**Background**

A consumer brand for classroom and hobby electronics needs a two-wheel-drive robot car chassis in kit form. Learners bolt it together, then add their own controller, two-channel motor driver and sensors. A contract maker of plastic toys and kits will build it, 50,000 a year.

**Goals**

- Carry 0.5 kg on the deck, cells included.
- Reach 0.5 m/s on a hard floor with 6 V at the motors, and cross short carpet, where rolling drag is about a tenth of the weight.
- Turn on the spot.
- Let a slotted optical sensor, added later, count wheel travel in steps of 12 mm or less.
- Offer M3 fixing points over the whole deck.

**Constraints**

- Power: four AA cells (IEC R6, up to 14.5 x 50.5 mm) in series, with an off switch for both drives. Each driver channel gives at most 1.2 A. Leads end bare, for screw terminals.
- Assembled, it fits a storage tray of 240 x 180 x 80 mm and weighs at most 300 g without cells.
- The drives take the brand's spare wheels, bored for a 5.4 mm shaft with flats 3.7 mm apart. They also fit its existing mounts: two M3 holes 17.5 mm apart, 20.5 mm behind the wheel axis, through a body 18.8 mm thick.
- Children handle it: it survives 25 N pressed on one tyre, and 100 N pulling a stuck wheel outward.
- Learners have a cross-head screwdriver, a 5.5 mm spanner and a soldering iron. Wheels go on by hand.
- Ex-works cost: 5 US dollars or less, without cells.
- The maker's moulding presses take parts up to about 150 mm long. The deck's hole pattern changes with each course edition, and no new tooling is allowed for that.

# The design

**What the brief asks of the drive**

1. *Loads.* I allow 0.27 kg for the chassis, so the laden car weighs (0.27 + 0.5) x 9.81 = 7.6 N. Carpet drag is then about 0.76 N. With the centre of mass 45 mm behind the axle, the rear support carries 7.6 x 45 / 113.5 = 3 N.

2. *Two driven wheels and a trailing castor.* A steered axle cannot turn on the spot. Four driven wheels put two motors on each driver channel, 2 A at stall against the 1.2 A allowed. A plain skid at the tail would drag about 3 N x 0.3 = 0.9 N, more than the carpet itself. So there is a swivel castor with a 25 mm roller, 113.5 mm behind the axle.

3. *Motor and ratio.* A bought size 130 brushed motor runs at 9,100 rpm free on 6 V and stalls at 2 mN m and 1 A.
   - Ratio: 25/8 x 30/14 x 32/12 x 32/12 = 47.6.
   - Speed on 65 mm wheels: 9,100 / 47.6 = 191 rpm, or 0.65 m/s free.
   - Stall torque at 80 % efficiency: 0.002 x 47.6 x 0.8 = 0.076 N m, or 2.3 N at each tyre.
   - At a quarter of stall the pair still pulls 1.2 N, against 0.76 N of carpet drag.
   - A ratio of 120 would pull harder but reach only 0.26 m/s.

**A gearbox that survives children and costs little**

4. *Motor along the car.* With both motors across the car, motors and gears would take 2 x (27 + 19) = 92 mm of the 102.8 mm deck body. A crown gear turns the drive through a right angle, so each motor points to the tail and the middle stays free.

5. *Gears on two pins.* Four stages of module 0.5 share two parallel 2 mm steel pins, 11 mm apart. The gears are moulded acetal, greased; the loose ones have 0.1 mm of play in their bores.

6. *Plain bearings.* The cost aim rules out ball bearings. Both shaft ends run in the ABS shells. The tyre's centre overhangs the middle of the lid's bearing by 19.65 mm, so 25 N gives 491 N mm there. Where the output pin leaves the output gear, 394 N mm remains: 394 / 0.785 = 500 MPa. That pin is therefore hardened to 38 HRC. A straight knurl at each end carries the turn to the inner shaft end.

7. *Shells without slides.* Case and lid part on the motor's axis, so both draw straight off their cores. Two pegs close the nose and two tapping screws the rear. The motor slides into the neck, and a soft TPU strap over two hooks presses it home.

**A deck that can change each course**

8. *Laser-cut acrylic, 3 mm.* The deck is 208.5 mm long, beyond the moulding presses, and a new hole pattern costs only a new cutting file. With 5 N at mid-span the moment is 5 x 113.5 / 4 = 142 N mm. The narrowest section between the supports is about 57 mm wide, so the stress stays below 2 MPa. With the load on the nose it is 5 x 77 / 85.5 = 4.5 MPa at the axle; even tripled at a hole, that is far below acrylic's 70 MPa.

9. *T-brackets from the same sheet.* Each gearbox stands on edge against the deck's underside between two brackets. The inner one drops through a slot, the outer one through a notch in the deck's edge, and both hang by their heads. Two M3 x 30 screws clamp 3 + 18.8 + 3 mm. The bracket holes are 3.6 mm, so the gearbox can be set against the deck before clamping. The screw heads clear the rim by 1.1 mm.

**Wheels and counting**

10. *Wheels.* An ABS rim carries a hollow natural rubber tyre, stretched over it without glue. The socket is 0.05 mm tight on the shaft's flats only, for a push of about 40 N (to be tested).

11. *Counting.* A black disc with 20 slots sits on each inner shaft end: pi x 65 / 20 = 10.2 mm a step. Its top reaches into a cross-shaped deck opening, where the sensor goes.

**A castor from pressings**

12. *Two rows of balls.* The 14 mm trail tips the fork. Eighteen 3 mm balls above the fork's crown take about 4 N on the roller's side, and twenty 2 mm balls below it take 1 N opposite. The zinc-plated pressings are not hardened; their wear is to be tested. A shouldered king pin keeps 0.25 mm of end play, so riveting cannot clamp the balls.

13. *Bolted straight to the deck.* A level deck needs standoffs of about 12 mm. I leave them out to save parts and cost, and accept a deck that stands 5.5 to 7 degrees nose up, depending on where the roller points.

**Cells and wiring**

14. *Four cells side by side.* Two end-to-end pairs need 101 mm, and at most 95 mm of deck is free behind the switch. The polypropylene tray is 63.7 x 58 x 15 mm. Two springy lips narrow each bay to 13.2 mm, below the thinnest cell (13.5 mm). Its screws are countersunk, so the outer cells lie flat.

15. *Leads.* The plus lead passes through a 3 A rocker switch; both motors stalled draw 2 A. Each motor's red and black pair comes up through a 4 mm deck hole. All six free ends are tinned.

**How the pieces are made**

- Moulded: gearbox shells, gears, shaft ends, strap, discs, rims, roller and tray. At 50,000 kits a year the moulds pay back. Drafts are 0.6 degrees.
- Pressed in rubber: tyres.
- Pressed from 1 mm steel: castor plate, fork and retainer.
- Cold headed: king pin, roller axle, contact rivets and output pins.
- Coiled: battery springs.
- Bought: motors, switch, balls, idler pins, solder tags, leads, screws and nuts.

**Order of assembly**

At the maker:
1. Gearmotor: idler pin, disc shaft with output pin, crown gear, second gear, third gear, output gear, lid, screws, motor with pinion, strap, disc.
2. Castor: large balls in the upturned plate, fork, small balls, retainer, king pin, roller, axle.
3. Tray: tags with their leads already soldered, springs, rivets.

By the learner:
1. Set each gearbox against the deck, drop in its brackets and bolt it, upper screw first. A relief in the deck clears that nut's corners.
2. Bolt on castor and tray, snap in the switch, solder the leads.
3. Stretch on the tyres and push on the wheels last, since they cover the bracket screws.

For service, a wheel pulls off and the strap unhooks to free the motor.

**Check against the brief**

- Payload 0.5 kg: met by calculation with the centre of mass about 45 mm behind the axle. A heavy load in the nose can lift the castor, and one over the castor loads it beyond the 3 N worked out here; both to be tested. The instructions must limit how far forward the load may sit, still to be worked out.
- Speed 0.5 m/s: 0.65 m/s free by calculation, and 0.65 x (1 - 0.76 / 4.7) = 0.54 m/s even with carpet's drag, so met; laden speed to be tested.
- Carpet: met by calculation, 1.2 N against 0.76 N.
- Turning on the spot: met, as each wheel has its own motor and the castor swings full circle.
- Travel steps: met, 10.2 mm. The fit of the sensor is to be tested.
- M3 fixing points: partly met. They run from nose to tail, but the cell tray and the gearmotors block part of the deck. Question to the buyer, to be settled before release: is that enough, or should a lift-off acrylic plate over the tray alone, clear of the switch, add points there at extra cost, while the strips over the gearmotors stay without? At 84 x 58 x 3 mm it weighs about 17 g before its pillars and screws, so the kit must then be weighed against the 300 g.
- Four AA cells and switch: met. Bare leads: missed, since the ends are tinned and solder creeps under a screw; the ends must be left untinned.
- Safe in children's hands if the bare supply ends touch: missed. There is no fuse, so if they touch with the switch on, the leads can burn a child. Before release, a resettable fuse that carries the 2 A of two stalled motors must go into the plus lead at the tray, and be tested by shorting fresh cells and half-spent ones, since it trips surely only at about twice that current. Still to be worked out are its rating, for warm rooms too, and a seat that keeps it off the cells and the polypropylene, as it gets hot when it trips. The model still lacks both this fuse and the plate over the tray.
- Driver current: met at stall, 1 A a channel against 1.2 A; missed for a moment if a motor is reversed at full speed, with nearly 2 A, so the car's code must stop it first.
- Tray 240 x 180 x 80 mm: met, 214 x 161 x 65 mm with the castor trailing. Parked lead ends reach about 74 mm.
- Mass 300 g: met on the 270 g estimate.
- Spare wheels and existing mounts: met in the nominal sizes; the fit of a spare wheel on the drafted shaft is to be tested.
- 25 N on a tyre: met at the shaft by calculation for a press square to the axle, with 500 MPa in the pin against a yield of about 1,000 MPa, and 25 x 17.1 / 10.9 = 39 MPa in the acetal flats past its end, against about 65 MPa. A sideways press at the tread bends the shaft harder (25 x 32.5 = 812 N mm): missed, at 812 / 10.9 = 75 MPa in those flats. The output pin must reach further into them; that and the whole car are to be tested.
- 100 N on a wheel: about 25 MPa estimated in the lid, against about 42 MPa for ABS; to be tested. The brackets and their slots are still to be calculated.
- Learner's tools and wheels fitted by hand: to be tested.
- Cost: not costed, so the 5 dollars stay open until the parts and moulds are priced. Plain bearings, slide-free shells and the missing standoffs serve it.
- Press size and hole pattern: met; the largest moulding, the tyre, is 65 mm across.
- Accepted weak spots: the nose-up deck, about 1 degree of fork tilt under load, and wheels overhung on plastic bearings, but not their weak shaft ends.

design.py (build123d, millimetres) builds the pieces and their assembly, and ends with product, the parts list, where each made piece names the folder of its shop programs. Its other words: bodies: what moves as one, the first standing still; joins: how the copies of a body hold; joints: a tree, each at 0 in the pose drawn; flexible: thin and springy; couples: gears, screws, belts and cables; rolls: how it runs on the floor; cables: drawn only; order: each copy with the way it comes from, and how far; show: about six seconds of the product at work; set: formed after fitting; along: threaded on before the wire is fixed; carries: the load of its use; yearly: how many are made in a year; spec: the ratings, loads, sizes and flows of such a product; drives: what moves each axis; tools: tool points with their payload. Part 1 of 2:

FILE: design.py
"""Two-wheel-drive robot car chassis: acrylic deck, two TT gearmotors, swivel castor, 4 x AA holder."""
import math

from build123d import *


# Chassis sizes count from the middle of the axle: x to the right, y to the nose, z square to the deck.
DRAFT = 0.6  # of the mouldings, degrees
M3_HOLE = 3.2
UP = (Align.CENTER, Align.CENTER, Align.MIN)
DOWN = (Align.CENTER, Align.CENTER, Align.MAX)

# Gearbox, to the TT standard: two half shells that meet on the motor's axis. Own axes: X to its nose, Z along the output toward the wheel.
BOX_NOSE, BOX_REAR = 11.3, -26.5
BOX_W, BOX_T = 22.5, 18.8
BOX_WALL = 1.3
BOX_NOSE_R, BOX_REAR_R, BOX_EDGE_R = 4.5, 1, 0.7
BOX_FACE = BOX_T / 2
BOX_FLOOR = BOX_FACE - BOX_WALL
MOUNT_X, MOUNT_PITCH, MOUNT_HOLE, MOUNT_BOSS = -20.5, 17.5, 3.1, 5.2
MOUNTS = [(MOUNT_X, side * MOUNT_PITCH / 2) for side in (1, -1)]
CASE_SCREWS = [(-23.5, side * 5.4) for side in (1, -1)]
CASE_SCREW_D, CASE_SCREW_L, CASE_SCREW_HEAD, CASE_SCREW_K = 2, 12, 3.8, 1.7
CASE_SCREW_SEAT = BOX_FACE - CASE_SCREW_K - 0.1
CASE_SCREW_BOSS, CASE_SCREW_PILOT, CASE_SCREW_PAD = 4.2, 1.7, 5.6
CORNER_CORES, CORNER_CORE_D, CORE_DEPTH = [(-24.3, side * 9) for side in (1, -1)], 1.9, BOX_FLOOR - 1
PEGS = [(8.2, side * 8.1) for side in (1, -1)]  # pressed into the lid, they locate it and keep the nose shut
PEG_D, PEG_H, PEG_POST, PEG_PRESS = 2, 3, 3.8, 0.1  # round pegs in hexagon holes, whose flats give
TAB_L, TAB_W, TAB_T, TAB_HOLE = 5.2, 5, 2.6, 2.8
NECK_END, NECK_D, NECK_T = -38, 22.4, 17.4
HOOK_X, HOOK_L, HOOK_W, HOOK_H = -33, 2.5, 3, 2.4  # the strap pulls on the face at HOOK_X
HOOK_LIP, HOOK_LIP_T = 1.3, 1
STUD_D, STUD_H = 4, 2  # locating stud on the lid; the idler pin ends in it
SHAFT_D, SHAFT_FLATS, SHAFT_END = 5.4, 3.7, 18.4
SHAFT_SHOULDER, JOURNAL_D, SHAFT_CORE_D = 10.2, 5.5, 1.6
COLLAR_D, SHAFT_WEB = 7, 1.2
RUN = 0.2  # clearance of moulded bores
GEAR_RUN = 0.1  # of the greased gear bores and journals: with all of it taken up, the contact ratio stays above 1.15
END_PLAY = 0.15  # between the gears of one stack
PRESS = 0.05  # wheel and disc are this tight across the shaft's flats and as loose on its round, and go on with about 40 N and 25 N
KNURL_BORE, KNURL_L = 1.95, 4.5  # acetal on a 2 mm steel shaft with a straight knurl
PIN_SEAT = 2.05  # the idler pin lies captive between two blind holes

# Gear train, 47.6 : 1
MODULE, PRESSURE_ANGLE, BACKLASH = 0.5, 20, 0.1
MOTOR_TEETH, CROWN_TEETH = 8, 25
CROWN_PINION, SECOND_TEETH = 14, 30
SECOND_PINION, THIRD_TEETH = 12, 32
THIRD_PINION, OUTPUT_TEETH = 12, 32
SHIFT = 0.25  # profile shift: plus on pinions, minus on wheels
IDLER_X = -MODULE * (THIRD_PINION + OUTPUT_TEETH) / 2
RATIO = CROWN_TEETH / MOTOR_TEETH * SECOND_TEETH / CROWN_PINION * THIRD_TEETH / SECOND_PINION * OUTPUT_TEETH / THIRD_PINION
PIN_D, PIN_L, PIN_LEAD = 2, 18, 0.2
IDLER_PIN_Z, OUTPUT_PIN_Z, IDLER_BOSS = -7.9, -6.7, 4.6
CROWN_Z, SECOND_Z, THIRD_Z, OUTPUT_Z = -4, -1.2, 3, 5.3  # underside of each gear
GEAR_FACE, OUTPUT_FACE = 2, 2.4
CROWN_WEB, CROWN_TOOTH_H, CROWN_HUB = 1.25, 1.15, 4.4
CROWN_TOOTH = [(6.1, 0.98, 0.4), (7.2, 1.6, 0.2)]  # radius, width at the root and at the tip
MOTOR_PINION_L, MOTOR_PINION_Z = 4.2, 5.5

# Motor, frame size 130. Own axes: z along the shaft, the can's front on z = 0, flats toward y.
MOTOR_D, MOTOR_FLATS = 20.1, 15.1
CAN_L, CAN_WALL, CAP_L = 20, 0.5, 4.5
MOTOR_BOSS_D, MOTOR_BOSS_H = 6.1, 1.6
CAP_BOSS_D, CAP_BOSS_H = 9.5, 2.3
CAP_KEY_W, CAP_KEY_L, CAP_GROOVE = 4.4, 2, 0.8
MOTOR_L = CAN_L + CAP_L + CAP_BOSS_H
MOTOR_SHAFT_D, MOTOR_SHAFT_L, MOTOR_SHAFT_TAIL = 2, 9.5, 1
ROTOR_D, ROTOR_L, ROTOR_Z, POLE_W = 12.4, 9, -9.5, 2
COMMUTATOR_D, BRUSH_T, BRUSH_W, BRUSH_Z = 3.6, 0.25, 2, -21.5
LUG_X = 7
MOTOR_RPM, MOTOR_STALL, GEAR_EFFICIENCY = 9100, 0.002, 0.8  # at 6 V; N m
STRAP_W, STRAP_WAIST, STRAP_T, STRAP_R, STRAP_RING = 9, 7, 1.2, 1.7, 14
STRAP_GAP = 0.3  # off the motor's flats, for the brushes' lugs
STRAP_STRETCH = 1  # the strap is this much short, half at each end, and its corners press the motor home with about 7 N, forty times its weight
STRAP_BACK, STRAP_END, STRAP_WINDOW = BOX_REAR - CAN_L - CAP_L + STRAP_STRETCH / 2, -29.5, HOOK_W + 1
STRAP_WINDOW_X = HOOK_X - (STRAP_STRETCH + STRAP_WINDOW) / 2

# Deck and brackets
SHEET = 3
DECK_Z = BOX_W / 2
DECK_TOP = DECK_Z + SHEET
DECK_HALF, NOSE_Y, TAIL_Y, TAIL_CORNER_Y = 51.4, 77, -131.5, -121.5
WING_Y, WING_TIP = 43.5, 76
NOSE_BLEND, WING_BULGE = (40, 72.5), (62, 61.5)  # the nose is three arcs
DECK_HOLES = [(46.2, -117.5), (27.5, -124), (20.5, -112.5), (7.5, -127), (46.2, -70), (39, -62), (46.2, -56), (46.2, -45.5), (46.2, -40),
              (11.5, 0), (33.5, 0), (24.5, 22), (40.5, 28.5), (42, 34), (54, 49), (24.5, 59), (59.5, 58.5), (54, 62.5), (48, 66), (7, 73)]
CENTRE_HOLES = [(0, -15), (0, 0), (0, 15)]
POST_HOLE, POST_HOLE_D = (34, 17.5), 5.5
WIRE_HOLE, WIRE_HOLE_D = (14, -32.5), 4
SERVO_HOLE_Y, SERVO_HOLE_D = 47.5, 19
NOSE_SLOT_Y, NOSE_SLOT_L, NOSE_SLOT_W = 65, 67, 4
WING_SLOT = (38, 65), (63, 49.5)
WINDOW_L, WINDOW_W, WINDOW_PITCH = 8, 4.2, 8.1
NOSE_WINDOWS, SIDE_WINDOWS = (32.7, 43.3), (41.5, -85)
CROSS_LONG, CROSS_SHORT, CROSS_W = 20.5, 15, 6
HOLDER_SLOT = 11, 25.5
BRACKET_W, BRACKET_HEAD_W, BRACKET_HEAD_H, BRACKET_FOOT = 12, 16, 6.5, -14
BRACKET_PLAY, BRACKET_HOLE = 0.4, 3.6  # room for the sheet's thickness: the gearbox is set against the deck, then clamped
NUT_RELIEF = 3, 5  # beside each inner bracket, so that the upper nut's corners clear the deck
GEARBOX_X = DECK_HALF - SHEET - BOX_FACE
BRACKET_X = [GEARBOX_X + BOX_FACE, GEARBOX_X - BOX_FACE - SHEET]  # inboard face of the outer and the inner one

# Wheel. Own axes: z outward, from the middle of the tread.
WHEEL_X = 67.4
TYRE_R, TYRE_W, TREAD_DEPTH, TYRE_WALL = 32.5, 26, 1.1, 2
TREAD_ROWS = 25
CHEVRON = [(0.7, -3.9), (6.3, -1), (6.3, 3.8), (0.7, 0.9)]  # across, along
SHOULDER_FROM, SHOULDER_L, SHOULDER_LEAD = 8, 5.4, 1.3
RIM_R, RIM_W, FLANGE_T, WELL_R, BARREL_R = 25.3, 25, 1.5, 23.7, 22.2
LIP_R, LIP_STEP, RING_R = 24, 0.4, 21
BEAD_W, BEAD_STRETCH = 2.3, 0.6  # stretched 2.5 %, the beads grip with about five times the stall torque
SPOKES, SPOKE_TIP_W, VALLEY_R, VALLEY_FILLET = 5, 6, 10.6, 2.5
STAR_BACK, STAR_HUB_Z, STAR_TIP_Z, STAR_WALL, STAR_RIB = 4.2, 10.6, 8, 1.4, 1.3
DISH_R, DISH_FLOOR_R, DISH_Z, CAP_R, CAP_Z = 8.6, 7.2, 5.6, 4.4, 7.8
HUB_D, HUB_CORE_D, SOCKET_DEPTH = 9, 3.2, 7.8
WHEEL_Z = WHEEL_X - GEARBOX_X
HUB_END = SHAFT_END - SOCKET_DEPTH - WHEEL_Z

# Encoder disc
DISC_D, DISC_T, DISC_X = 24.5, 3, 23
DISC_SLOTS, DISC_SLOT_W, DISC_SLOT_R = 20, 1.2, (7, 10.6)
DISC_FACE = GEARBOX_X - DISC_X + DISC_T / 2  # from the middle of the gearbox
DISC_HUB_D, DISC_HUB_END = 8, DISC_FACE - SHAFT_SHOULDER  # the hub stops on the shaft's shoulder, with the disc in the middle of the deck's opening

# Castor. Own axes: z = 0 on the deck's underside, the roller trails toward +y.
CASTOR_Y, TRAIL, AXLE_Z = -113.5, 14, -19
SWIVEL = 40
CASTOR_T = 1
PLATE_L, PLATE_W, PLATE_R, PLATE_WAIST, PLATE_HOLE = 38.5, 32, 3.5, 1.2, 3.4
CASTOR_HOLES = [(x * 31 / 2, y * 24 / 2) for x in (1, -1) for y in (1, -1)]
BALLS, BALL_D, RACE_R, BALL_Z = 18, 3, 9.3, -2.7  # the upper row, between plate and fork
LOWER_BALLS, LOWER_BALL_D, LOWER_RACE_R = 20, 2, 6.8  # the lower row, between fork and retainer, takes the tilt that the trail gives
RACE_BEND, RACE_SLOPE = 2.1, 32  # mid-line radius of the pressed rings, and their flanks' angle
DISH_MID, TROUGH_MID = -2.6, -2.2
CROWN_TOP = BALL_Z - BALL_D / 2 - 0.02
CROWN_STEP = 2 * RACE_BEND - math.sqrt(4 * RACE_BEND ** 2 - (RACE_R - LOWER_RACE_R) ** 2)  # two opposite bends, a raceway for each row
FORK_R, FORK_HALF, FORK_BLEND, FORK_EDGE_R = 13, 10, 3, 3
FORK_SKIRT, FORK_FRONT, FORK_EYE_R = -8.2, 13, 4.5
RETAINER_R, RETAINER_FLANK, RETAINER_SAG = 9, 2.2, 1.2
SWIVEL_PLAY = 0.25  # end play, so that riveting never clamps the balls between the pressed races
LOWER_BALL_Z = CROWN_TOP + CROWN_STEP - CASTOR_T - SWIVEL_PLAY - LOWER_BALL_D / 2
RETAINER_TOP = LOWER_BALL_Z - LOWER_BALL_D / 2 + RETAINER_SAG - RACE_BEND * (math.hypot(1, RETAINER_SAG / RETAINER_FLANK) - 1)
KING_HEAD_D, KING_HEAD_H, KING_D, KING_TAIL_D, KING_SET_D, KING_SET_H = 8, 1.5, 6, 4.5, 6.6, 1
ROLLER_D, ROLLER_W, ROLLER_CROWN, ROLLER_HUB_D, ROLLER_HUB_L = 25, 13, 0.8, 7.4, 17.5
ROLLER_WALL, ROLLER_RIBS, ROLLER_RIB = 2.1, 5, 1.2
AXLE_D, AXLE_HEAD_D, AXLE_HEAD_H, AXLE_BORE, AXLE_SET_D, AXLE_SET_H = 4, 6.4, 1.2, 2.8, 5.8, 0.6

ROLLER_Y, ROLLER_Z = CASTOR_Y + TRAIL * math.cos(math.radians(SWIVEL)), DECK_Z + AXLE_Z
PITCH = math.degrees(math.asin((TYRE_R - ROLLER_D / 2) / math.hypot(ROLLER_Y, ROLLER_Z)) - math.atan(ROLLER_Z / ROLLER_Y))

# Battery holder for four AA cells (IEC R6, 14.5 x 50.5). Own axes: z = 0 on the deck, cells along y.
HOLDER_Y, TRAY_L, TRAY_H = -67.3, 58, 15
BAY_PITCH, BAY_W, BAY_R, CELL_Z = 15.5, 14.6, 4, 8.9
BAYS = [(k - 1.5) * BAY_PITCH for k in range(4)]
TRAY_FLOOR, TRAY_SIDE, TRAY_END, TRAY_FOOT_R = 1.6, 1.3, 1.6, 4
TRAY_HALF = BAYS[-1] + BAY_W / 2 + TRAY_SIDE
TRAY_INNER = TRAY_L / 2 - TRAY_END
LIP_TOP, LIP_EDGE, LIP_GAP = 13, 1.1, 2
CELL_MOUTH = 13.2  # two springy lips close each bay to this, less than the thinnest AA cell (13.5)
LIP_OVER = BAY_W - CELL_MOUTH
SIDE_LOW, FINGER_GAP = 6, 16
DIVIDER_LOW, DIVIDER_HORN = 7, 12
LEAD_SLOT = (-17.5, 12.3), 5, 2.6  # place, length, height
LEAD_HOLES = [(x - 4.6, 3.6) for x in (BAYS[0], BAYS[-1])]  # each terminal's lead leaves by a snug hole, which takes the pull off its tag
RIVET_D, RIVET_HEAD_D, RIVET_HEAD_H, RIVET_BORE, RIVET_SET_D, RIVET_SET_H = 2, 3.8, 0.6, 1.3, 3.2, 0.4  # the head passes down the inside of a spring
RIVET_SINK_D, RIVET_SINK = 5.4, 0.4
WIRE_D, EYE_R, COIL_R, COIL_TAPER, COIL_PITCH, COIL_HALVES = 0.6, 1.35, 3.6, 0.15, 2.7, 7
HOOK_WRAP = 180
WIRE_PROUD = 0.5  # each rivet beds its eye 0.1 in the wall; the cell's own push then keeps the contact tight
CRADLE_PITCH, CRADLE_T, CRADLE_L = 5, 1, 1.8  # two ribs centre each spring on its hole until it is riveted
TAG_T, TAG_RING, TAG_W, TAG_EYE_X, TAG_EYE = 0.3, 4.2, 2.2, 7.9, 1  # M2 solder tag, inside the rear wall at each terminal
MINUS_PROUD = TAG_T + WIRE_PROUD  # the minus tag lies under the spring's eye, so the rivet and the cell both press them together
# Contacts as (bay, end), with 1 for the front. The current enters at the rear of the right bay, zigzags through all four cells, and leaves at the rear of the left bay.
LINK_SPRINGS, MINUS, PLUS = [(0, 1), (1, -1), (2, 1)], (3, -1), (0, -1)
CONTACTS = [(k, end) for end in (-1, 1) for k in range(4)]

# Rocker switch, 15 x 10.5, in its standard cut-out plus 0.2
SWITCH_Y, SWITCH_L, SWITCH_W, SWITCH_RIM = -29, 15, 10.5, 1.5
SWITCH_CUT_L, SWITCH_CUT_W, SWITCH_DEPTH, SWITCH_TILT = 13.7, 8.7, 10.5, 11
SWITCH_TABS, SWITCH_TAB_L = (0, 5), 6

# Fasteners
LONG_SCREW, SHORT_SCREW, PAN_D, PAN_K = 30, 8, 5.6, 2.4
FLAT_HEAD_D, FLAT_HEAD_K, FLAT_HEAD_HOLE = 5.5, 1.65, 3.7  # the holder's screws lie flush, since pan heads would lift the outer cells
NUT_AF, NUT_H = 5.5, 2.4
LEAD_D = 1.3


def lean(height):
    """How far a drafted wall of this height leans."""
    return height * math.tan(math.radians(DRAFT))


def polar(radius, degrees):
    return radius * math.cos(math.radians(degrees)), radius * math.sin(math.radians(degrees))


def both_sides(points):
    return [(side * x, y) for x, y in points for side in (1, -1)]


def flatted(diameter, flats):
    """A circle with two flats that face y."""
    with BuildSketch() as section:
        Circle(diameter / 2)
        Rectangle(diameter + 1, flats, mode=Mode.INTERSECT)
    return section.sketch


def turned(profile):
    """A solid of revolution from its half section, as (radius, z) corners."""
    with BuildPart() as part:
        with BuildSketch(Plane.XZ):
            with BuildLine():
                Polyline(*profile, close=True)
            make_face()
        revolve(axis=Axis.Z)
    return part.part


# ---------------------------------------------------------------- deck

def deck_outline():
    with BuildSketch() as deck:
        with BuildLine():
            ThreePointArc((-NOSE_BLEND[0], NOSE_BLEND[1]), (0, NOSE_Y), NOSE_BLEND)
            ThreePointArc((-DECK_HALF, TAIL_CORNER_Y), (0, TAIL_Y), (DECK_HALF, TAIL_CORNER_Y))
            for side in (1, -1):
                ThreePointArc((side * NOSE_BLEND[0], NOSE_BLEND[1]), (side * WING_BULGE[0], WING_BULGE[1]), (side * WING_TIP, WING_Y))
                Polyline((side * WING_TIP, WING_Y), (side * DECK_HALF, WING_Y), (side * DECK_HALF, TAIL_CORNER_Y))
        make_face()
        fillet([v for v in deck.vertices() if abs(v.Y - TAIL_CORNER_Y) < 0.01], 5)
        fillet([v for v in deck.vertices() if abs(v.Y - WING_Y) < 0.01], 1.5)
        with Locations(*both_sides(DECK_HOLES), *CENTRE_HOLES, *[(x, CASTOR_Y + y) for x, y in CASTOR_HOLES]):
            Circle(M3_HOLE / 2, mode=Mode.SUBTRACT)
        with Locations(*both_sides([POST_HOLE])):
            Circle(POST_HOLE_D / 2, mode=Mode.SUBTRACT)
        with Locations(*both_sides([WIRE_HOLE])):
            Circle(WIRE_HOLE_D / 2, mode=Mode.SUBTRACT)
        with Locations((0, SERVO_HOLE_Y)):
            Circle(SERVO_HOLE_D / 2, mode=Mode.SUBTRACT)
        with Locations((0, NOSE_SLOT_Y)):
            SlotOverall(NOSE_SLOT_L, NOSE_SLOT_W, mode=Mode.SUBTRACT)
        for side in (1, -1):
            start, end = (Vector(side * x, y) for x, y in WING_SLOT)
            SlotCenterPoint((start + end) / 2, end, NOSE_SLOT_W, mode=Mode.SUBTRACT)
        with Locations(*both_sides([NOSE_WINDOWS])), GridLocations(WINDOW_PITCH, 0, 3, 1):
            Rectangle(WINDOW_W, WINDOW_L, mode=Mode.SUBTRACT)
        with Locations(*both_sides([SIDE_WINDOWS])), GridLocations(0, WINDOW_PITCH, 1, 3):
            Rectangle(WINDOW_L, WINDOW_W, mode=Mode.SUBTRACT)
        with Locations(*both_sides([(DISC_X, 0)])):  # for the discs and the optical forks that read them
            Rectangle(CROSS_W, CROSS_LONG, mode=Mode.SUBTRACT)
            Rectangle(CROSS_SHORT, CROSS_W, mode=Mode.SUBTRACT)
        with Locations(*both_sides([(x + SHEET / 2, MOUNT_X) for x in BRACKET_X])):
            Rectangle(SHEET + BRACKET_PLAY, BRACKET_W + BRACKET_PLAY, mode=Mode.SUBTRACT)
        with Locations(*both_sides([(BRACKET_X[1] - NUT_RELIEF[0] / 2, MOUNT_X)])):
            Rectangle(*NUT_RELIEF, mode=Mode.SUBTRACT)
        with Locations(*both_sides([(sum(HOLDER_SLOT) / 2, HOLDER_Y)])):
            SlotOverall(HOLDER_SLOT[1] - HOLDER_SLOT[0], M3_HOLE, mode=Mode.SUBTRACT)
        with Locations((0, SWITCH_Y)):
            Rectangle(SWITCH_CUT_W, SWITCH_CUT_L, mode=Mode.SUBTRACT)
    return deck.sketch


def make_deck():
    with BuildPart() as deck:
        extrude(deck_outline(), SHEET, dir=(0, 0, 1))
    return deck.part


def bracket_outline():
    """The origin is level with the axle; the head's shoulders rest on the deck."""
    with BuildSketch() as bracket:
        with Locations((0, BRACKET_FOOT)):
            Rectangle(BRACKET_W, DECK_TOP - BRACKET_FOOT, align=(Align.CENTER, Align.MIN))
        with Locations((0, DECK_TOP)):
            Rectangle(BRACKET_HEAD_W, BRACKET_HEAD_H, align=(Align.CENTER, Align.MIN))
        corners = bracket.vertices().group_by(Axis.Y)
        fillet(corners[0] + corners[-1], 3)
        with GridLocations(0, MOUNT_PITCH, 1, 2):
            Circle(BRACKET_HOLE / 2, mode=Mode.SUBTRACT)
    return bracket.sketch


def make_bracket():
    with BuildPart() as bracket:
        extrude(bracket_outline(), SHEET)
    return bracket.part


# ---------------------------------------------------------------- gearbox

def box_outline(inset, z):
    with BuildSketch(Plane.XY.offset(z)) as outline:
        with Locations(((BOX_NOSE + BOX_REAR) / 2, 0)):
            Rectangle(BOX_NOSE - BOX_REAR - 2 * inset, BOX_W - 2 * inset)
        fillet(outline.vertices().group_by(Axis.X)[-1], BOX_NOSE_R - inset)
        fillet(outline.vertices().group_by(Axis.X)[0], max(BOX_REAR_R - inset, 0.6))
    return outline.sketch


def half_neck(diameter, flats, rear, front):
    """The half of a flatted round that lies above the seam, its ends drafted."""
    with BuildPart() as neck:
        with BuildSketch(Plane.YZ.offset(rear)):
            add(flatted(diameter, flats))
        extrude(amount=front - rear)
        with BuildSketch():
            with Locations((rear, 0)):
                Rectangle(front - rear, 2 * diameter, align=(Align.MIN, Align.CENTER))
        extrude(amount=BOX_FACE, taper=DRAFT, mode=Mode.INTERSECT)
    return neck.part


def motor_seat():
    """The room in the neck with its lead-in, the notch that centres the motor's boss, and the window under the strap hook's lip."""
    with BuildPart() as seat:
        add(half_neck(MOTOR_D + RUN, MOTOR_FLATS + RUN, NECK_END, BOX_REAR + lean(MOTOR_FLATS / 2)))
        with BuildSketch(Plane.YZ.offset(NECK_END)):
            add(flatted(MOTOR_D + RUN + 0.8, MOTOR_FLATS + RUN + 0.8))
        extrude(amount=0.5, taper=45)
        with Locations(Plane.YZ.offset(BOX_REAR)):
            Cylinder((MOTOR_BOSS_D + RUN) / 2, 2 * (BOX_WALL + 0.15))
        with Locations((HOOK_X, 0, 0)):
            Box(HOOK_LIP + RUN, HOOK_W + RUN, NECK_T / 2 + HOOK_H - HOOK_LIP_T, align=(Align.MIN, Align.CENTER, Align.MIN))
    return seat.part


def shell_holes():
    """The holes that both half shells have, drafted from the seam."""
    with BuildPart() as holes:
        with Locations(*MOUNTS):
            Cone(MOUNT_HOLE / 2 + lean(BOX_FACE), MOUNT_HOLE / 2, BOX_FACE, align=UP)
        with Locations(*CORNER_CORES):
            Cone(CORNER_CORE_D / 2, CORNER_CORE_D / 2 - lean(CORE_DEPTH), CORE_DEPTH, align=UP)
        Cylinder((JOURNAL_D + GEAR_RUN) / 2, BOX_FACE, align=UP)
    return holes.part


def half_shell():
    """What case and lid share, from the seam up. Its deep walls carry a pull of 100 N on the wheel to the mounting screws."""
    with BuildPart() as shell:
        extrude(box_outline(0, 0), BOX_FACE, taper=DRAFT)
        fillet(shell.edges().group_by(Axis.Z)[-1], BOX_EDGE_R)
        extrude(box_outline(BOX_WALL, 0), BOX_FLOOR, taper=DRAFT, mode=Mode.SUBTRACT)
        for (mount_x, mount_y), (screw_x, screw_y), side in zip(MOUNTS, CASE_SCREWS, (1, -1)):
            with BuildSketch() as boss:  # one block round the mounting hole and the case screw
                front, inner = mount_x + MOUNT_BOSS / 2, screw_y - side * CASE_SCREW_BOSS / 2
                wall, back = side * (BOX_W - BOX_WALL) / 2, BOX_REAR + BOX_WALL / 2
                with BuildLine():
                    Polyline((front, wall), (front, mount_y - side * 1.2), (screw_x + 1, inner), (back, inner), (back, wall), close=True)
                make_face()
                fillet([v for v in boss.vertices() if v.X > screw_x and abs(v.Y) < abs(mount_y)], 2)
            extrude(amount=BOX_FLOOR, dir=(0, 0, 1), taper=-DRAFT)
        with Locations(*PEGS):
            Cone(PEG_POST / 2, PEG_POST / 2 + lean(BOX_FLOOR), BOX_FLOOR, align=UP)
        add(half_neck(NECK_D, NECK_T, NECK_END, BOX_REAR + BOX_WALL - 0.1))
        with BuildSketch(Plane.XZ):  # strap hook, ramped toward the motor
            base, top = NECK_T / 2, NECK_T / 2 + HOOK_H
            with BuildLine():
                Polyline((HOOK_X - HOOK_L, base), (HOOK_X + HOOK_LIP, base), (HOOK_X + HOOK_LIP, top), (HOOK_X - HOOK_L / 3, top), close=True)
            make_face()
        extrude(amount=HOOK_W / 2, both=True)
        add(motor_seat(), mode=Mode.SUBTRACT)
        with BuildSketch():  # nose tab
            with Locations((BOX_NOSE - 0.5, 0)):
                Rectangle(TAB_L + 0.5, TAB_W, align=(Align.MIN, Align.CENTER))
            with Locations((BOX_NOSE + TAB_L - TAB_W / 2, 0)):
                Circle(TAB_HOLE / 2, mode=Mode.SUBTRACT)
        extrude(amount=TAB_T / 2)
        add(shell_holes(), mode=Mode.SUBTRACT)
    return shell.part


def make_gearbox_case():
    with BuildPart() as case:
        add(half_shell(), rotation=(180, 0, 0))
        with Locations(*PEGS):
            Cylinder(PEG_D / 2, PEG_H, align=UP)
        chamfer(case.edges().group_by(Axis.Z)[-1], 0.3)
        with Locations((IDLER_X, 0, -BOX_FLOOR)):
            Cone(IDLER_BOSS / 2 + 0.1, IDLER_BOSS / 2, BOX_FLOOR + CROWN_Z - END_PLAY, align=UP)
        with Locations(*CASE_SCREWS):
            Cone(CASE_SCREW_PILOT / 2 - lean(CORE_DEPTH), CASE_SCREW_PILOT / 2, CORE_DEPTH, align=DOWN, mode=Mode.SUBTRACT)
        with Locations((IDLER_X, 0, IDLER_PIN_Z)):
            Cylinder(PIN_SEAT / 2, BOX_FLOOR, align=UP, mode=Mode.SUBTRACT)
    return case.part


def make_gearbox_lid():
    pad = BOX_FLOOR - CASE_SCREW_SEAT + BOX_WALL
    with BuildPart() as lid:
        add(half_shell())
        with Locations((IDLER_X, 0, BOX_FACE)):
            Cone(STUD_D / 2, STUD_D / 2 - 0.1, STUD_H, align=UP)
        fillet(lid.edges().group_by(Axis.Z)[-1], 0.4)
        with Locations((IDLER_X, 0, IDLER_PIN_Z + PIN_L + 0.3)):
            Cylinder(PIN_SEAT / 2, BOX_FLOOR, align=DOWN, mode=Mode.SUBTRACT)
        with Locations((IDLER_X, 0, BOX_FLOOR)):
            Cone(PIN_SEAT / 2 + 0.3, PIN_SEAT / 2, 0.3, align=UP, mode=Mode.SUBTRACT)
        with BuildSketch():
            with Locations(*PEGS):
                RegularPolygon((PEG_D - PEG_PRESS) / 2, 6, major_radius=False)
        extrude(amount=PEG_H + 0.5, mode=Mode.SUBTRACT)
        with Locations(*[(x, y, BOX_FLOOR) for x, y in CASE_SCREWS]):
            Cylinder(CASE_SCREW_PAD / 2, pad, align=DOWN)
        with Locations(*CASE_SCREWS):
            Cone(CASE_SCREW_D / 2 + 0.1 + lean(CASE_SCREW_SEAT), CASE_SCREW_D / 2 + 0.1, CASE_SCREW_SEAT, align=UP, mode=Mode.SUBTRACT)
        with Locations(*[(x, y, CASE_SCREW_SEAT) for x, y in CASE_SCREWS]):
            Cylinder(CASE_SCREW_HEAD / 2 + 0.1, BOX_FACE, align=UP, mode=Mode.SUBTRACT)
    return lid.part


def teeth_outline(teeth, pinion, addendum=1.0):
    """Involute teeth. A wheel has a tooth on its x axis, a pinion a gap."""
    shift, angle = SHIFT if pinion else -SHIFT, math.radians(PRESSURE_ANGLE)
    pitch_r = MODULE * teeth / 2
    base_r, tip_r, root_r = pitch_r * math.cos(angle), pitch_r + MODULE * (addendum + shift), pitch_r - MODULE * (1.25 - shift)
    thickness = MODULE * (math.pi / 2 + 2 * shift * math.tan(angle)) - BACKLASH / 2

    def flank(radius, middle, side):
        here = math.acos(min(base_r / radius, 1))
        half = thickness / (2 * pitch_r) + math.tan(angle) - angle - math.tan(here) + here
        return polar(radius, middle + side * math.degrees(half))

    step, start_r = 360 / teeth, max(base_r, root_r)
    radii = start_r, (start_r + tip_r) / 2, tip_r
    with BuildSketch() as outline:
        with BuildLine():
            for k in range(teeth):
                middle = (k + pinion / 2) * step
                for side in (1, -1):
                    ThreePointArc(*[flank(r, middle, side) for r in radii])
                    if root_r < base_r:
                        Line(flank(root_r, middle, side), flank(base_r, middle, side))
                Line(flank(tip_r, middle, -1), flank(tip_r, middle, 1))
                Line(flank(root_r, middle, 1), flank(root_r, middle + step, -1))
        make_face()
    return outline.sketch


def make_motor_pinion():
    with BuildPart() as pinion:
        extrude(teeth_outline(MOTOR_TEETH, True, 0.9), MOTOR_PINION_L, dir=(0, 0, 1))
        Cylinder(KNURL_BORE / 2, MOTOR_PINION_L, align=UP, mode=Mode.SUBTRACT)
        Cone(MOTOR_SHAFT_D / 2 + 0.15, MOTOR_SHAFT_D / 2 - 0.15, 0.3, align=UP, mode=Mode.SUBTRACT)
    return pinion.part


def crown_tooth():
    """One face tooth on the -x side; its flanks twist to suit the motor pinion."""
    with BuildPart() as tooth:
        for radius, root, tip in CROWN_TOOTH:
            with BuildSketch(Plane.YZ.offset(-radius)):
                Polygon((-root / 2, 0), (root / 2, 0), (tip / 2, CROWN_TOOTH_H), (-tip / 2, CROWN_TOOTH_H), align=None)
        loft(ruled=True)
    return tooth.part


def bore_gear(height):
    """Running bore of a loose gear, with its lead-in."""
    bore = (PIN_D + GEAR_RUN) / 2
    Cylinder(bore, height, align=UP, mode=Mode.SUBTRACT)
    Cone(bore + 0.3, bore, 0.3, align=UP, mode=Mode.SUBTRACT)


def make_crown_gear():
    height = THIRD_Z - END_PLAY - CROWN_Z
    with BuildPart() as gear:
        Cylinder(CROWN_TOOTH[-1][0] + 0.1, CROWN_WEB, align=UP)
        with Locations((0, 0, CROWN_WEB)), PolarLocations(0, CROWN_TEETH):
            add(crown_tooth())
        extrude(teeth_outline(CROWN_PINION, True), SECOND_Z + GEAR_FACE + 0.2 - CROWN_Z, dir=(0, 0, 1))
        Cylinder(CROWN_HUB / 2, height, align=UP)
        bore_gear(height)
    return gear.part


def compound_gear(wheel, pinion, height):
    with BuildPart() as gear:
        extrude(teeth_outline(wheel, False), GEAR_FACE, dir=(0, 0, 1))
        extrude(teeth_outline(pinion, True), height, dir=(0, 0, 1))
        bore_gear(height)
    return gear.part


def make_second_gear():
    return compound_gear(SECOND_TEETH, SECOND_PINION, OUTPUT_Z - END_PLAY - SECOND_Z)


def make_third_gear():
    return compound_gear(THIRD_TEETH, THIRD_PINION, BOX_FLOOR - END_PLAY - THIRD_Z)


def shaft_section(z, tight=0.0):
    """The TT standard's shaft, 5.4 with flats 3.7 apart at the middle of its drafted end, as it is at z; or a socket that grips the flats only."""
    more = 2 * lean((SHAFT_SHOULDER + SHAFT_END) / 2 - z)
    return flatted(SHAFT_D + more + abs(tight), SHAFT_FLATS + more - tight)


def shaft_end(start):
    """From start inside the gearbox: thrust collar, journal and flatted end."""
    collar = BOX_FLOOR - END_PLAY
    with BuildPart() as shaft:
        with BuildSketch(Plane.XY.offset(SHAFT_SHOULDER)):
            add(shaft_section(SHAFT_SHOULDER))
        extrude(amount=SHAFT_END - SHAFT_SHOULDER, taper=DRAFT)
        chamfer(shaft.edges().group_by(Axis.Z)[-1], 0.3)
        with Locations((0, 0, collar)):
            Cylinder(JOURNAL_D / 2, SHAFT_SHOULDER - collar, align=UP)
            Cylinder(COLLAR_D / 2, 1, align=DOWN)
            Cone(JOURNAL_D / 2 - lean(collar - start), JOURNAL_D / 2, collar - start, align=DOWN)
    return shaft.part


def pin_seat(start, floor):
    """Tight blind seat for the output pin, with a lead-in. The pin's whole end stops on its flat floor, which sets the gears' end play."""
    seat = KNURL_BORE / 2
    return turned([(0, start), (seat + 0.3, start), (seat, start + 0.3), (seat, floor), (0, floor)])


def shaft_core(floor):
    """The shaft is cored from its tip, down to a web behind the pin's seat."""
    web = floor + SHAFT_WEB
    return turned([(0, web), (SHAFT_CORE_D / 2, web), (SHAFT_CORE_D / 2 + lean(SHAFT_END - web), SHAFT_END), (0, SHAFT_END)])


OUTPUT_BORE = OUTPUT_Z, OUTPUT_PIN_Z + PIN_L
DISC_SHAFT_BORE = END_PLAY - SECOND_Z, -OUTPUT_PIN_Z  # the second gear rests on this shaft's inner end


def make_output_gear():
    with BuildPart() as gear:
        with BuildSketch(Plane.XY.offset(OUTPUT_Z)):
            add(teeth_outline(OUTPUT_TEETH, False))
        extrude(amount=OUTPUT_FACE)
        add(shaft_end(OUTPUT_Z))
        add([pin_seat(*OUTPUT_BORE), shaft_core(OUTPUT_BORE[1])], mode=Mode.SUBTRACT)
    return gear.part


def make_disc_shaft():
    with BuildPart() as shaft:
        add(shaft_end(DISC_SHAFT_BORE[0]))
        add([pin_seat(*DISC_SHAFT_BORE), shaft_core(DISC_SHAFT_BORE[1])], mode=Mode.SUBTRACT)
    return shaft.part


OUTPUT_PIN = [(0, 0), (PIN_D / 2 - PIN_LEAD, 0), (PIN_D / 2, PIN_LEAD), (PIN_D / 2, PIN_L - PIN_LEAD), (PIN_D / 2 - PIN_LEAD, PIN_L), (0, PIN_L)]


def make_output_pin():
    """It carries the wheel's overhang: hardened, it bears 25 N on the tyre, as the plastic shaft end does."""
    # Knurled to 2.05 at both ends for the two shaft ends, while the second gear runs on its middle; drawn plain
    return turned(OUTPUT_PIN)


def strap_side(more):
    """The U of the strap seen from the side: its inside, or that much further out. The legs close in from the neck, so that the corners bear on the end cap."""
    with BuildSketch(Plane.XZ) as side:
        leg = [(STRAP_BACK - more, MOTOR_FLATS / 2 + STRAP_GAP + more), (NECK_END, NECK_T / 2 + more), (STRAP_END, NECK_T / 2 + more + lean(STRAP_END - NECK_END))]
        Polygon(*[(x, -z) for x, z in leg], *reversed(leg), align=None)
        fillet(side.vertices().group_by(Axis.X)[0], STRAP_R + more)
    return side.sketch


def make_motor_strap():
    with BuildPart() as strap:
        extrude(strap_side(STRAP_T), STRAP_W, both=True)
        extrude(strap_side(0), STRAP_W, both=True, mode=Mode.SUBTRACT)
        with BuildSketch() as plan:  # the legs widen toward their windows
            Polygon((STRAP_BACK - 2, -STRAP_WAIST / 2), (STRAP_END, -STRAP_W / 2), (STRAP_END, STRAP_W / 2), (STRAP_BACK - 2, STRAP_WAIST / 2), align=None)
            fillet(plan.vertices().group_by(Axis.X)[-1], STRAP_R)
        extrude(amount=BOX_W, both=True, mode=Mode.INTERSECT)
        with Locations(Plane.YZ.offset(STRAP_BACK)):  # ring round the end cap's boss
            Cylinder(STRAP_RING / 2, STRAP_T, align=DOWN)
            Cylinder((CAP_BOSS_D + RUN) / 2, STRAP_T, align=DOWN, mode=Mode.SUBTRACT)
        with Locations((STRAP_WINDOW_X, 0)):
            Box(STRAP_WINDOW, STRAP_WINDOW, BOX_W, mode=Mode.SUBTRACT)
    return strap.part


def make_encoder_disc():
    """The bore follows the shaft's draft: tight in the disc, and clear in the hub, which leads it on."""
    with BuildPart() as disc:
        with BuildSketch():
            Circle(DISC_D / 2)
            with PolarLocations(sum(DISC_SLOT_R) / 2, DISC_SLOTS):
                Rectangle(DISC_SLOT_R[1] - DISC_SLOT_R[0], DISC_SLOT_W, mode=Mode.SUBTRACT)
        extrude(amount=DISC_T)
        Cone(DISC_HUB_D / 2 + lean(DISC_HUB_END), DISC_HUB_D / 2, DISC_HUB_END, align=UP)
        extrude(shaft_section(DISC_FACE, PRESS), DISC_T, taper=-DRAFT, mode=Mode.SUBTRACT)
        with BuildSketch(Plane.XY.offset(DISC_T)):
            add(shaft_section(DISC_FACE - DISC_T, -2 * PRESS))
        extrude(amount=DISC_HUB_END - DISC_T, taper=-DRAFT, mode=Mode.SUBTRACT)
        chamfer(disc.faces().sort_by(Axis.Z)[-1].inner_wires()[0].edges(), 0.2)
    return disc.part


# ---------------------------------------------------------------- motor, bought whole

def make_motor_can():
    with BuildPart() as can:
        extrude(flatted(MOTOR_D, MOTOR_FLATS), -CAN_L)
        fillet(can.edges().group_by(Axis.Z)[-1], 0.9)
        Cylinder(MOTOR_BOSS_D / 2, MOTOR_BOSS_H, align=UP)
        with BuildSketch(Plane.XY.offset(-CAN_WALL)):
            add(flatted(MOTOR_D - 2 * CAN_WALL, MOTOR_FLATS - 2 * CAN_WALL))
        extrude(amount=-CAN_L, mode=Mode.SUBTRACT)
        Cylinder(MOTOR_BOSS_D / 2 - CAN_WALL, 2 * (MOTOR_BOSS_H - CAN_WALL), mode=Mode.SUBTRACT)
        Cylinder(MOTOR_SHAFT_D / 2 + 0.4, 2 * MOTOR_BOSS_H, mode=Mode.SUBTRACT)
        with Locations((0, 0, -CAN_L)):  # a notch on each side, with a tab that is bent in on the end cap's key
            Box(2 * MOTOR_D, CAP_KEY_W, CAP_KEY_L, align=UP, mode=Mode.SUBTRACT)
        with Locations(*[(side * (MOTOR_D / 2 - CAP_GROOVE + 0.3), 0, CAP_KEY_L - CAN_L + 0.3) for side in (1, -1)]):
            Box(0.6, CAP_KEY_W / 2, CAP_KEY_L, align=DOWN)
    return can.part


def make_motor_bush():
    with BuildPart() as bush:
        Cylinder(MOTOR_BOSS_D / 2 - CAN_WALL, 2, align=DOWN)
        Cylinder(MOTOR_SHAFT_D / 2 + 0.02, 2, align=DOWN, mode=Mode.SUBTRACT)
    return bush.part


def make_motor_magnet():
    with BuildPart() as magnet:
        with BuildSketch(Plane.XY.offset(ROTOR_Z)):
            Circle(MOTOR_D / 2 - CAN_WALL)
            Circle(ROTOR_D / 2 + 0.4, mode=Mode.SUBTRACT)
            with Locations((3.5, 0)):
                Rectangle(MOTOR_D, MOTOR_FLATS - 3, align=(Align.MIN, Align.CENTER), mode=Mode.INTERSECT)
        extrude(amount=ROTOR_L / 2 + 1.5, both=True)
    return magnet.part


def make_motor_cap():
    with BuildPart() as cap:
        with BuildSketch(Plane.XY.offset(-CAN_L)):
            add(flatted(MOTOR_D, MOTOR_FLATS))
        extrude(amount=-CAP_L)
        fillet(cap.edges().group_by(Axis.Z)[0], 1.2)
        with Locations((0, 0, -MOTOR_L)):
            Cylinder(CAP_BOSS_D / 2, CAP_BOSS_H, align=UP)
        chamfer(cap.edges().group_by(Axis.Z)[0], 0.4)
        with BuildSketch(Plane.XY.offset(-CAN_L)):
            add(flatted(MOTOR_D - 5, MOTOR_FLATS - 2.4))
        extrude(amount=1.2 - CAP_L, mode=Mode.SUBTRACT)
        with Locations(*[(side * MOTOR_D / 2, 0, -CAN_L) for side in (1, -1)]):  # grooves and keys for the can's tabs
            Box(2 * CAP_GROOVE, CAP_KEY_W, CAP_L, align=DOWN, mode=Mode.SUBTRACT)
        with Locations(*[(side * (MOTOR_D / 2 - CAP_GROOVE - 0.5), 0, -CAN_L) for side in (1, -1)]):
            Box(1, CAP_KEY_W, CAP_KEY_L, align=UP)
        with Locations(*[(side * (COMMUTATOR_D + BRUSH_T) / 2, -MOTOR_FLATS / 2, BRUSH_Z) for side in (1, -1)]):
            Box(BRUSH_T, 4, BRUSH_W, mode=Mode.SUBTRACT)
        Cylinder(MOTOR_SHAFT_D / 2 + 0.02, MOTOR_L, align=DOWN, mode=Mode.SUBTRACT)
    return cap.part


def make_motor_brush():
    """A leaf on the commutator that comes out through the cap as the solder lug."""
    with BuildPart() as brush:
        with Locations((COMMUTATOR_D / 2, -MOTOR_FLATS / 2 - BRUSH_T)):
            Box(BRUSH_T, MOTOR_FLATS / 2 + 2, BRUSH_W, align=(Align.MIN, Align.MIN, Align.CENTER))
            Box(LUG_X + 1.2 - COMMUTATOR_D / 2, BRUSH_T, BRUSH_W, align=(Align.MIN, Align.MIN, Align.CENTER))
        with Locations((LUG_X, -MOTOR_FLATS / 2)):
            Cylinder(0.5, 1, rotation=(90, 0, 0), mode=Mode.SUBTRACT)
    return brush.part


def make_motor_rotor():
    with BuildPart() as rotor:
        with Locations((0, 0, MOTOR_SHAFT_L)):
            Cylinder(MOTOR_SHAFT_D / 2, MOTOR_SHAFT_L + MOTOR_L + MOTOR_SHAFT_TAIL, align=DOWN)
        chamfer(rotor.edges().filter_by(GeomType.CIRCLE), 0.2)
        with BuildSketch(Plane.XY.offset(ROTOR_Z)):  # three-pole lamination stack
            Circle(ROTOR_D / 2)
            Circle(ROTOR_D / 2 - 0.9, mode=Mode.SUBTRACT)
            with PolarLocations(ROTOR_D / 2, 3, 60):
                Rectangle(3, 1.8, mode=Mode.SUBTRACT)
            with PolarLocations(ROTOR_D / 4, 3):
                Rectangle(ROTOR_D / 2 - 1, POLE_W)
            Circle(POLE_W)
        extrude(amount=ROTOR_L / 2, both=True)
        with Locations((0, 0, MOTOR_BOSS_H - CAN_WALL - 2.1)):  # thrust sleeve
            Cylinder(MOTOR_SHAFT_D / 2 + 0.6, 1.5, align=DOWN)
    return rotor.part


def make_motor_coil():
    with BuildPart() as coil:
        with BuildSketch(Plane.YZ.offset(POLE_W + 0.05)):
            with Locations((0, ROTOR_Z)):
                RectangleRounded(POLE_W + 3.6, ROTOR_L + 3.6, 2)
                Rectangle(POLE_W, ROTOR_L, mode=Mode.SUBTRACT)
        extrude(amount=2.4)
    return coil.part


def make_motor_commutator():
    with BuildPart() as commutator:
        with BuildSketch(Plane.XY.offset(1.3 - CAN_L - CAP_L)):
            Circle(COMMUTATOR_D / 2)
            Circle(MOTOR_SHAFT_D / 2, mode=Mode.SUBTRACT)
            with PolarLocations(COMMUTATOR_D / 2, 3, 90):
                Rectangle(0.6, 0.3, mode=Mode.SUBTRACT)
        extrude(amount=7)
    return commutator.part


# ---------------------------------------------------------------- wheel

def spoke_pockets():
    """The spokes are hollow from behind, on both sides of a rib."""
    inner, outer = DISH_R + STAR_WALL, RING_R - 0.5
    with BuildPart() as pockets:
        with BuildSketch(Plane.XY.offset(STAR_BACK)):
            with PolarLocations(0, SPOKES, 180):
                Polygon((inner, -4.2), (outer, -1.8), (outer, 1.8), (inner, 4.2), align=None)
                Rectangle(RING_R, STAR_RIB, align=(Align.MIN, Align.CENTER), mode=Mode.SUBTRACT)
        extrude(amount=STAR_HUB_Z - STAR_BACK, taper=DRAFT)
        with BuildSketch(Plane.XZ):
            Polygon((0, 0), (BARREL_R, 0), (BARREL_R, STAR_TIP_Z - STAR_WALL), (DISH_R, STAR_HUB_Z - STAR_WALL), (0, STAR_HUB_Z - STAR_WALL), align=None)
        revolve(axis=Axis.Z, mode=Mode.INTERSECT)
    return pockets.part


def star():
    reach = BARREL_R + 0.6
    with BuildPart() as spokes:
        with BuildSketch(Plane.XY.offset(STAR_BACK)) as outline:
            corners = []
            for k in range(SPOKES):
                way = 180 + 360 * k / SPOKES
                corners += [Vector(reach, side * SPOKE_TIP_W / 2).rotate(Axis.Z, way) for side in (-1, 1)] + [Vector(polar(VALLEY_R, way + 180 / SPOKES))]
            Polygon(*corners, align=None)
            fillet([v for v in outline.vertices() if Vector(v).length < RING_R], VALLEY_FILLET)
        extrude(amount=STAR_HUB_Z - STAR_BACK + 1, taper=DRAFT)
        with BuildSketch(Plane.XZ):  # crowned face, with the dish and its closed cap
            Polygon((0, 0), (WELL_R, 0), (WELL_R, STAR_TIP_Z), (DISH_R + 1, STAR_HUB_Z), (DISH_R, STAR_HUB_Z), (DISH_FLOOR_R, DISH_Z),
                    (CAP_R + 0.2, DISH_Z), (CAP_R, CAP_Z - 0.4), (CAP_R - 0.4, CAP_Z), (0, CAP_Z), align=None)
        revolve(axis=Axis.Z, mode=Mode.INTERSECT)
        add(spoke_pockets(), mode=Mode.SUBTRACT)
    return spokes.part


def hub_bore():
    """Socket for the TT standard's flatted shaft, which stops on its floor; the rest of the hub is cored."""
    with BuildPart() as bore:
        with BuildSketch(Plane.XY.offset(HUB_END)):
            add(shaft_section(SHAFT_END - SOCKET_DEPTH, PRESS))
        extrude(amount=SOCKET_DEPTH, taper=DRAFT)
        with BuildSketch(Plane.XY.offset(HUB_END)):
            add(flatted(SHAFT_D + 0.7, SHAFT_FLATS + 0.7))
        extrude(amount=0.5, taper=45)
        with Locations((0, 0, HUB_END + SOCKET_DEPTH)):
            length = CAP_Z - STAR_WALL - HUB_END - SOCKET_DEPTH
            Cone(HUB_CORE_D / 2, HUB_CORE_D / 2 - lean(length), length, align=UP)
    return bore.part


def make_rim():
    edge, well = RIM_W / 2, RIM_W / 2 - FLANGE_T
    with BuildPart() as rim:
        with BuildSketch(Plane.XZ):  # barrel with the tyre's well between two flanges
            Polygon((BARREL_R + lean(edge + STAR_BACK), -edge), (RIM_R - 0.4, -edge), (RIM_R, 0.4 - edge), (RIM_R, -well - 0.05), (WELL_R, -well),
                    (WELL_R, well), (RIM_R, well + 0.05), (RIM_R, edge - 0.4), (RIM_R - 0.4, edge), (LIP_R, edge), (LIP_R - LIP_STEP, edge - LIP_STEP),
                    (BARREL_R + 0.6, edge - LIP_STEP), (BARREL_R + 0.2, edge - 2 * LIP_STEP), (BARREL_R, STAR_BACK + STAR_WALL),
                    (RING_R, STAR_BACK + STAR_WALL), (RING_R, STAR_BACK), (BARREL_R, STAR_BACK), align=None)
        revolve(axis=Axis.Z)
        add(star())
        with Locations((0, 0, HUB_END)):
            Cone(HUB_D / 2, HUB_D / 2 + lean(STAR_BACK - HUB_END), STAR_BACK - HUB_END, align=UP)
        for k in range(SPOKES):  # a rib from the hub along each spoke
            with BuildSketch(Plane.XY.offset(STAR_BACK).rotated((0, 0, 180 + 360 * k / SPOKES))):
                Rectangle(RING_R, STAR_RIB, align=(Align.MIN, Align.CENTER))
            with BuildSketch(Plane.XY.offset(-STAR_BACK).rotated((0, 0, 180 + 360 * k / SPOKES))):
                Rectangle(HUB_D / 2, STAR_RIB - 0.3, align=(Align.MIN, Align.CENTER))
            loft(ruled=True)
        add(hub_bore(), mode=Mode.SUBTRACT)
    return rim.part

def tread_block(corners):
    """A block on the +x side, from corners across and along the tread, crowned like the tyre."""
    half = TYRE_W / 2
    with BuildPart() as block:
        with BuildSketch(Plane.YZ.offset(RIM_R)):
            with BuildLine():
                Polyline(*[(along, across) for across, along in corners], close=True)
            make_face()
        extrude(amount=TYRE_R - RIM_R + 1, dir=(1, 0, 0))
        with BuildSketch(Plane.YZ):
            with BuildLine():
                for s in (1, -1):
                    Polyline((TYRE_R, 0), (TYRE_R - 0.3, s * (SHOULDER_FROM - 1)), (TYRE_R - 1.1, s * (half - 1.5)), (TYRE_R - 1.9, s * (half - 0.6)),
                             (TYRE_R - 3.4, s * (half - 0.6)), (TYRE_R - 2.2, 0))
            make_face()
        revolve(axis=Axis.Z, mode=Mode.INTERSECT)
    return block.part


def make_tyre():
    half, base, seat, well = TYRE_W / 2, TYRE_R - TREAD_DEPTH, WELL_R - BEAD_STRETCH, RIM_W / 2 - FLANGE_T
    shoulder = [(across, SHOULDER_LEAD + along * SHOULDER_L / 2) for across, along in ((SHOULDER_FROM, -1), (half + 1, -1), (half + 1, 1), (SHOULDER_FROM, 1))]
    row = [tread_block([(side * across, along) for across, along in corners]) for corners in (CHEVRON, shoulder) for side in (1, -1)]
    with BuildPart() as tyre:
        with BuildSketch(Plane.XZ):  # a hollow carcass, its beads behind the rim's flanges
            with BuildLine():
                ThreePointArc((base - 1.3, 1 - half), (base, 0), (base - 1.3, half - 1))
                ThreePointArc((base - TYRE_WALL - 0.9, 0.8 - well), (base - TYRE_WALL, 0), (base - TYRE_WALL - 0.9, well - 0.8))
                for s in (1, -1):
                    Polyline((base - 1.3, s * (half - 1)), (base - 2.2, s * (half - 0.3)))
                    ThreePointArc((base - 2.2, s * (half - 0.3)), (RIM_R + 2.2, s * half), (RIM_R, s * (RIM_W / 2 - 0.1)))
                    Polyline((RIM_R, s * (RIM_W / 2 - 0.1)), (RIM_R, s * well), (seat, s * well), (seat, s * (well - BEAD_W)), (RIM_R + 0.3, s * (well - BEAD_W)),
                             (RIM_R + 2, s * (well - 0.5)), (base - TYRE_WALL - 0.9, s * (well - 0.8)))
            make_face()
        revolve(axis=Axis.Z)
        with PolarLocations(0, TREAD_ROWS):
            add(row)
    return tyre.part


# ---------------------------------------------------------------- castor

def pressed_ring(mid_line):
    """Sheet of even thickness, turned about z along a mid-line whose corners are bends."""
    with BuildPart() as ring:
        with BuildSketch(Plane.XZ):
            with BuildLine() as line:
                FilletPolyline(*mid_line, radius=RACE_BEND)
            add(Face(Wire(line.edges()).offset_2d(CASTOR_T / 2)))
            Rectangle(mid_line[-1][0], PLATE_L, align=(Align.MIN, Align.CENTER), mode=Mode.INTERSECT)
        revolve(axis=Axis.Z)
    return ring.part


def plate_form():
    """Centre dish, the arch that the balls run in, and the trough that skirts them."""
    slope = math.radians(RACE_SLOPE)
    apex = BALL_Z + BALL_D / 2 + CASTOR_T / 2 + RACE_BEND * (1 / math.cos(slope) - 1)
    trough = RACE_R + (apex - TROUGH_MID) / math.tan(slope)
    rim = trough + (-CASTOR_T / 2 - TROUGH_MID) / math.tan(slope)
    return pressed_ring([(0, DISH_MID), (RACE_R - (apex - DISH_MID) / math.tan(slope), DISH_MID), (RACE_R, apex), (trough, TROUGH_MID), (rim, -CASTOR_T / 2), (PLATE_L, -CASTOR_T / 2)])


def make_castor_plate():
    x, y = PLATE_L / 2, PLATE_W / 2
    with BuildPart() as plate:
        add(plate_form())
        with BuildSketch() as outline:
            with BuildLine():
                for side in (1, -1):
                    Line((-x, side * y), (x, side * y))
                    ThreePointArc((side * x, -y), (side * (x - PLATE_WAIST), 0), (side * x, y))
            make_face()
            fillet(outline.vertices(), PLATE_R)
            with Locations(*CASTOR_HOLES):
                Circle(PLATE_HOLE / 2, mode=Mode.SUBTRACT)
            Circle(KING_TAIL_D / 2 + 0.05, mode=Mode.SUBTRACT)
        extrude(amount=5, both=True, mode=Mode.INTERSECT)
    return plate.part


def fork_form(inset):
    """The fork as drawn, before trimming: its outside, or with an inset its inside."""
    with BuildPart() as form:
        with BuildSketch(Plane.XY.offset(CROWN_TOP - inset)) as plan:
            Circle(FORK_R - inset)
            Rectangle(2 * (FORK_HALF - inset), 3 * FORK_R, align=(Align.CENTER, Align.MIN))
            fillet([v for v in plan.vertices() if 1 < v.Y < FORK_R], FORK_BLEND + inset)
            fillet(plan.vertices().group_by(Axis.Y)[-1], FORK_HALF - 2 - inset)
        extrude(amount=AXLE_Z - FORK_EYE_R)
        fillet(form.edges().group_by(Axis.Z)[-1], FORK_EDGE_R - inset)
        with BuildSketch(Plane.XZ):  # the crown's middle is raised: the upper balls run outside this step and the lower ones inside it
            foot, top, inner_bend = CROWN_TOP - inset, CROWN_TOP - inset + CROWN_STEP, RACE_BEND + CASTOR_T / 2 - inset
            turn = Vector(LOWER_RACE_R, top) + Vector(RACE_R - LOWER_RACE_R, -CROWN_STEP) * inner_bend / (2 * RACE_BEND)
            with BuildLine():
                TangentArc((LOWER_RACE_R, top), turn, tangent=(1, 0))
                TangentArc((RACE_R, foot), turn, tangent=(-1, 0))
                Polyline((RACE_R, foot), (RACE_R, foot - CASTOR_T), (0, foot - CASTOR_T), (0, top), (LOWER_RACE_R, top))
            make_face()
        revolve(axis=Axis.Z)
    return form.part


def make_castor_fork():
    behind = Vector(TRAIL, AXLE_Z) + Vector(polar(FORK_EYE_R, 215))
    ahead = Vector(TRAIL, AXLE_Z) + Vector(polar(FORK_EYE_R, 15))
    with BuildPart() as fork:
        add(fork_form(0))
        add(fork_form(CASTOR_T), mode=Mode.SUBTRACT)
        with BuildSketch(Plane.YZ) as side:  # a short skirt behind sweeps down into the legs
            with BuildLine():
                Polyline(ahead, (FORK_FRONT, CROWN_TOP - CASTOR_T), (FORK_FRONT, 0), (-FORK_R - 1, 0), (-FORK_R - 1, FORK_SKIRT), (-1, FORK_SKIRT), behind)
                ThreePointArc(behind, (TRAIL, AXLE_Z - FORK_EYE_R), ahead)
            make_face()
            fillet(side.vertices().sort_by_distance((-1, FORK_SKIRT))[0], 8)
            with Locations((TRAIL, AXLE_Z)):
                Circle(AXLE_D / 2 + 0.05, mode=Mode.SUBTRACT)
        extrude(amount=FORK_R + 1, both=True, mode=Mode.INTERSECT)
        Cylinder((KING_D + RUN) / 2, FORK_R, mode=Mode.SUBTRACT)
    return fork.part


def retainer_form(reach):
    """A washer with the trough that the lower balls run in."""
    mid = RETAINER_TOP - CASTOR_T / 2
    return pressed_ring([(0, mid), (LOWER_RACE_R - RETAINER_FLANK, mid), (LOWER_RACE_R, mid - RETAINER_SAG), (LOWER_RACE_R + RETAINER_FLANK, mid), (reach, mid)])


def make_castor_retainer():
    with BuildPart() as retainer:
        add(retainer_form(PLATE_W))
        with BuildSketch():
            Circle(RETAINER_R)
            Circle(KING_D / 2 + 0.05, mode=Mode.SUBTRACT)
        extrude(amount=-FORK_R, mode=Mode.INTERSECT)
    return retainer.part


def rivet_head(diameter, height):
    """Half section of a low oval head under z = 0, from the axis outward."""
    return [(0, -height), (0.3 * diameter, -height), (0.44 * diameter, -0.75 * height), (diameter / 2, -0.35 * height), (diameter / 2, 0)]


KING_SHOULDER = DISH_MID - CASTOR_T / 2 - (RETAINER_TOP - CASTOR_T)
KING_GRIP = KING_SHOULDER + CASTOR_T
KING_BODY = rivet_head(KING_HEAD_D, KING_HEAD_H) + [(KING_D / 2, 0), (KING_D / 2, KING_SHOULDER), (KING_TAIL_D / 2, KING_SHOULDER)]


def make_king_pin():
    """The shoulder sets the swivel's play; the tail is riveted over in the plate's dish."""
    top = KING_GRIP + KING_SET_H
    return turned(KING_BODY + [(KING_TAIL_D / 2, KING_GRIP), (KING_SET_D / 2, KING_GRIP), (KING_SET_D / 2, top - 0.5), (KING_SET_D / 2 - 0.8, top), (0, top)])


def rolled_rivet(d, head_d, head_h, grip, bore, set_d, set_h):
    """A semi-tubular rivet as set: head under z = 0, tail rolled over at the grip."""
    return turned(rivet_head(head_d, head_h) + [(d / 2, 0), (d / 2, grip), (set_d / 2, grip), (set_d / 2, grip + set_h), (bore / 2, grip + set_h), (bore / 2, grip - set_h), (0, grip - set_h)])


AXLE = AXLE_D, AXLE_HEAD_D, AXLE_HEAD_H, 2 * FORK_HALF, AXLE_BORE, AXLE_SET_D, AXLE_SET_H


def make_roller_axle():
    return rolled_rivet(*AXLE)


def roller_pockets():
    """The roller is cored from its hidden side, between ribs."""
    with BuildPart() as pockets:
        with BuildSketch(Plane.XY.offset(ROLLER_W / 2)) as sectors:
            Circle(ROLLER_D / 2 - ROLLER_CROWN - ROLLER_WALL)
            Circle(ROLLER_HUB_D / 2 + 0.5, mode=Mode.SUBTRACT)
            with PolarLocations(ROLLER_D / 4, ROLLER_RIBS):
                Rectangle(ROLLER_D / 2, ROLLER_RIB, mode=Mode.SUBTRACT)
            fillet(sectors.vertices(), 0.8)
        extrude(amount=ROLLER_WALL - ROLLER_W, taper=DRAFT)
    return pockets.part
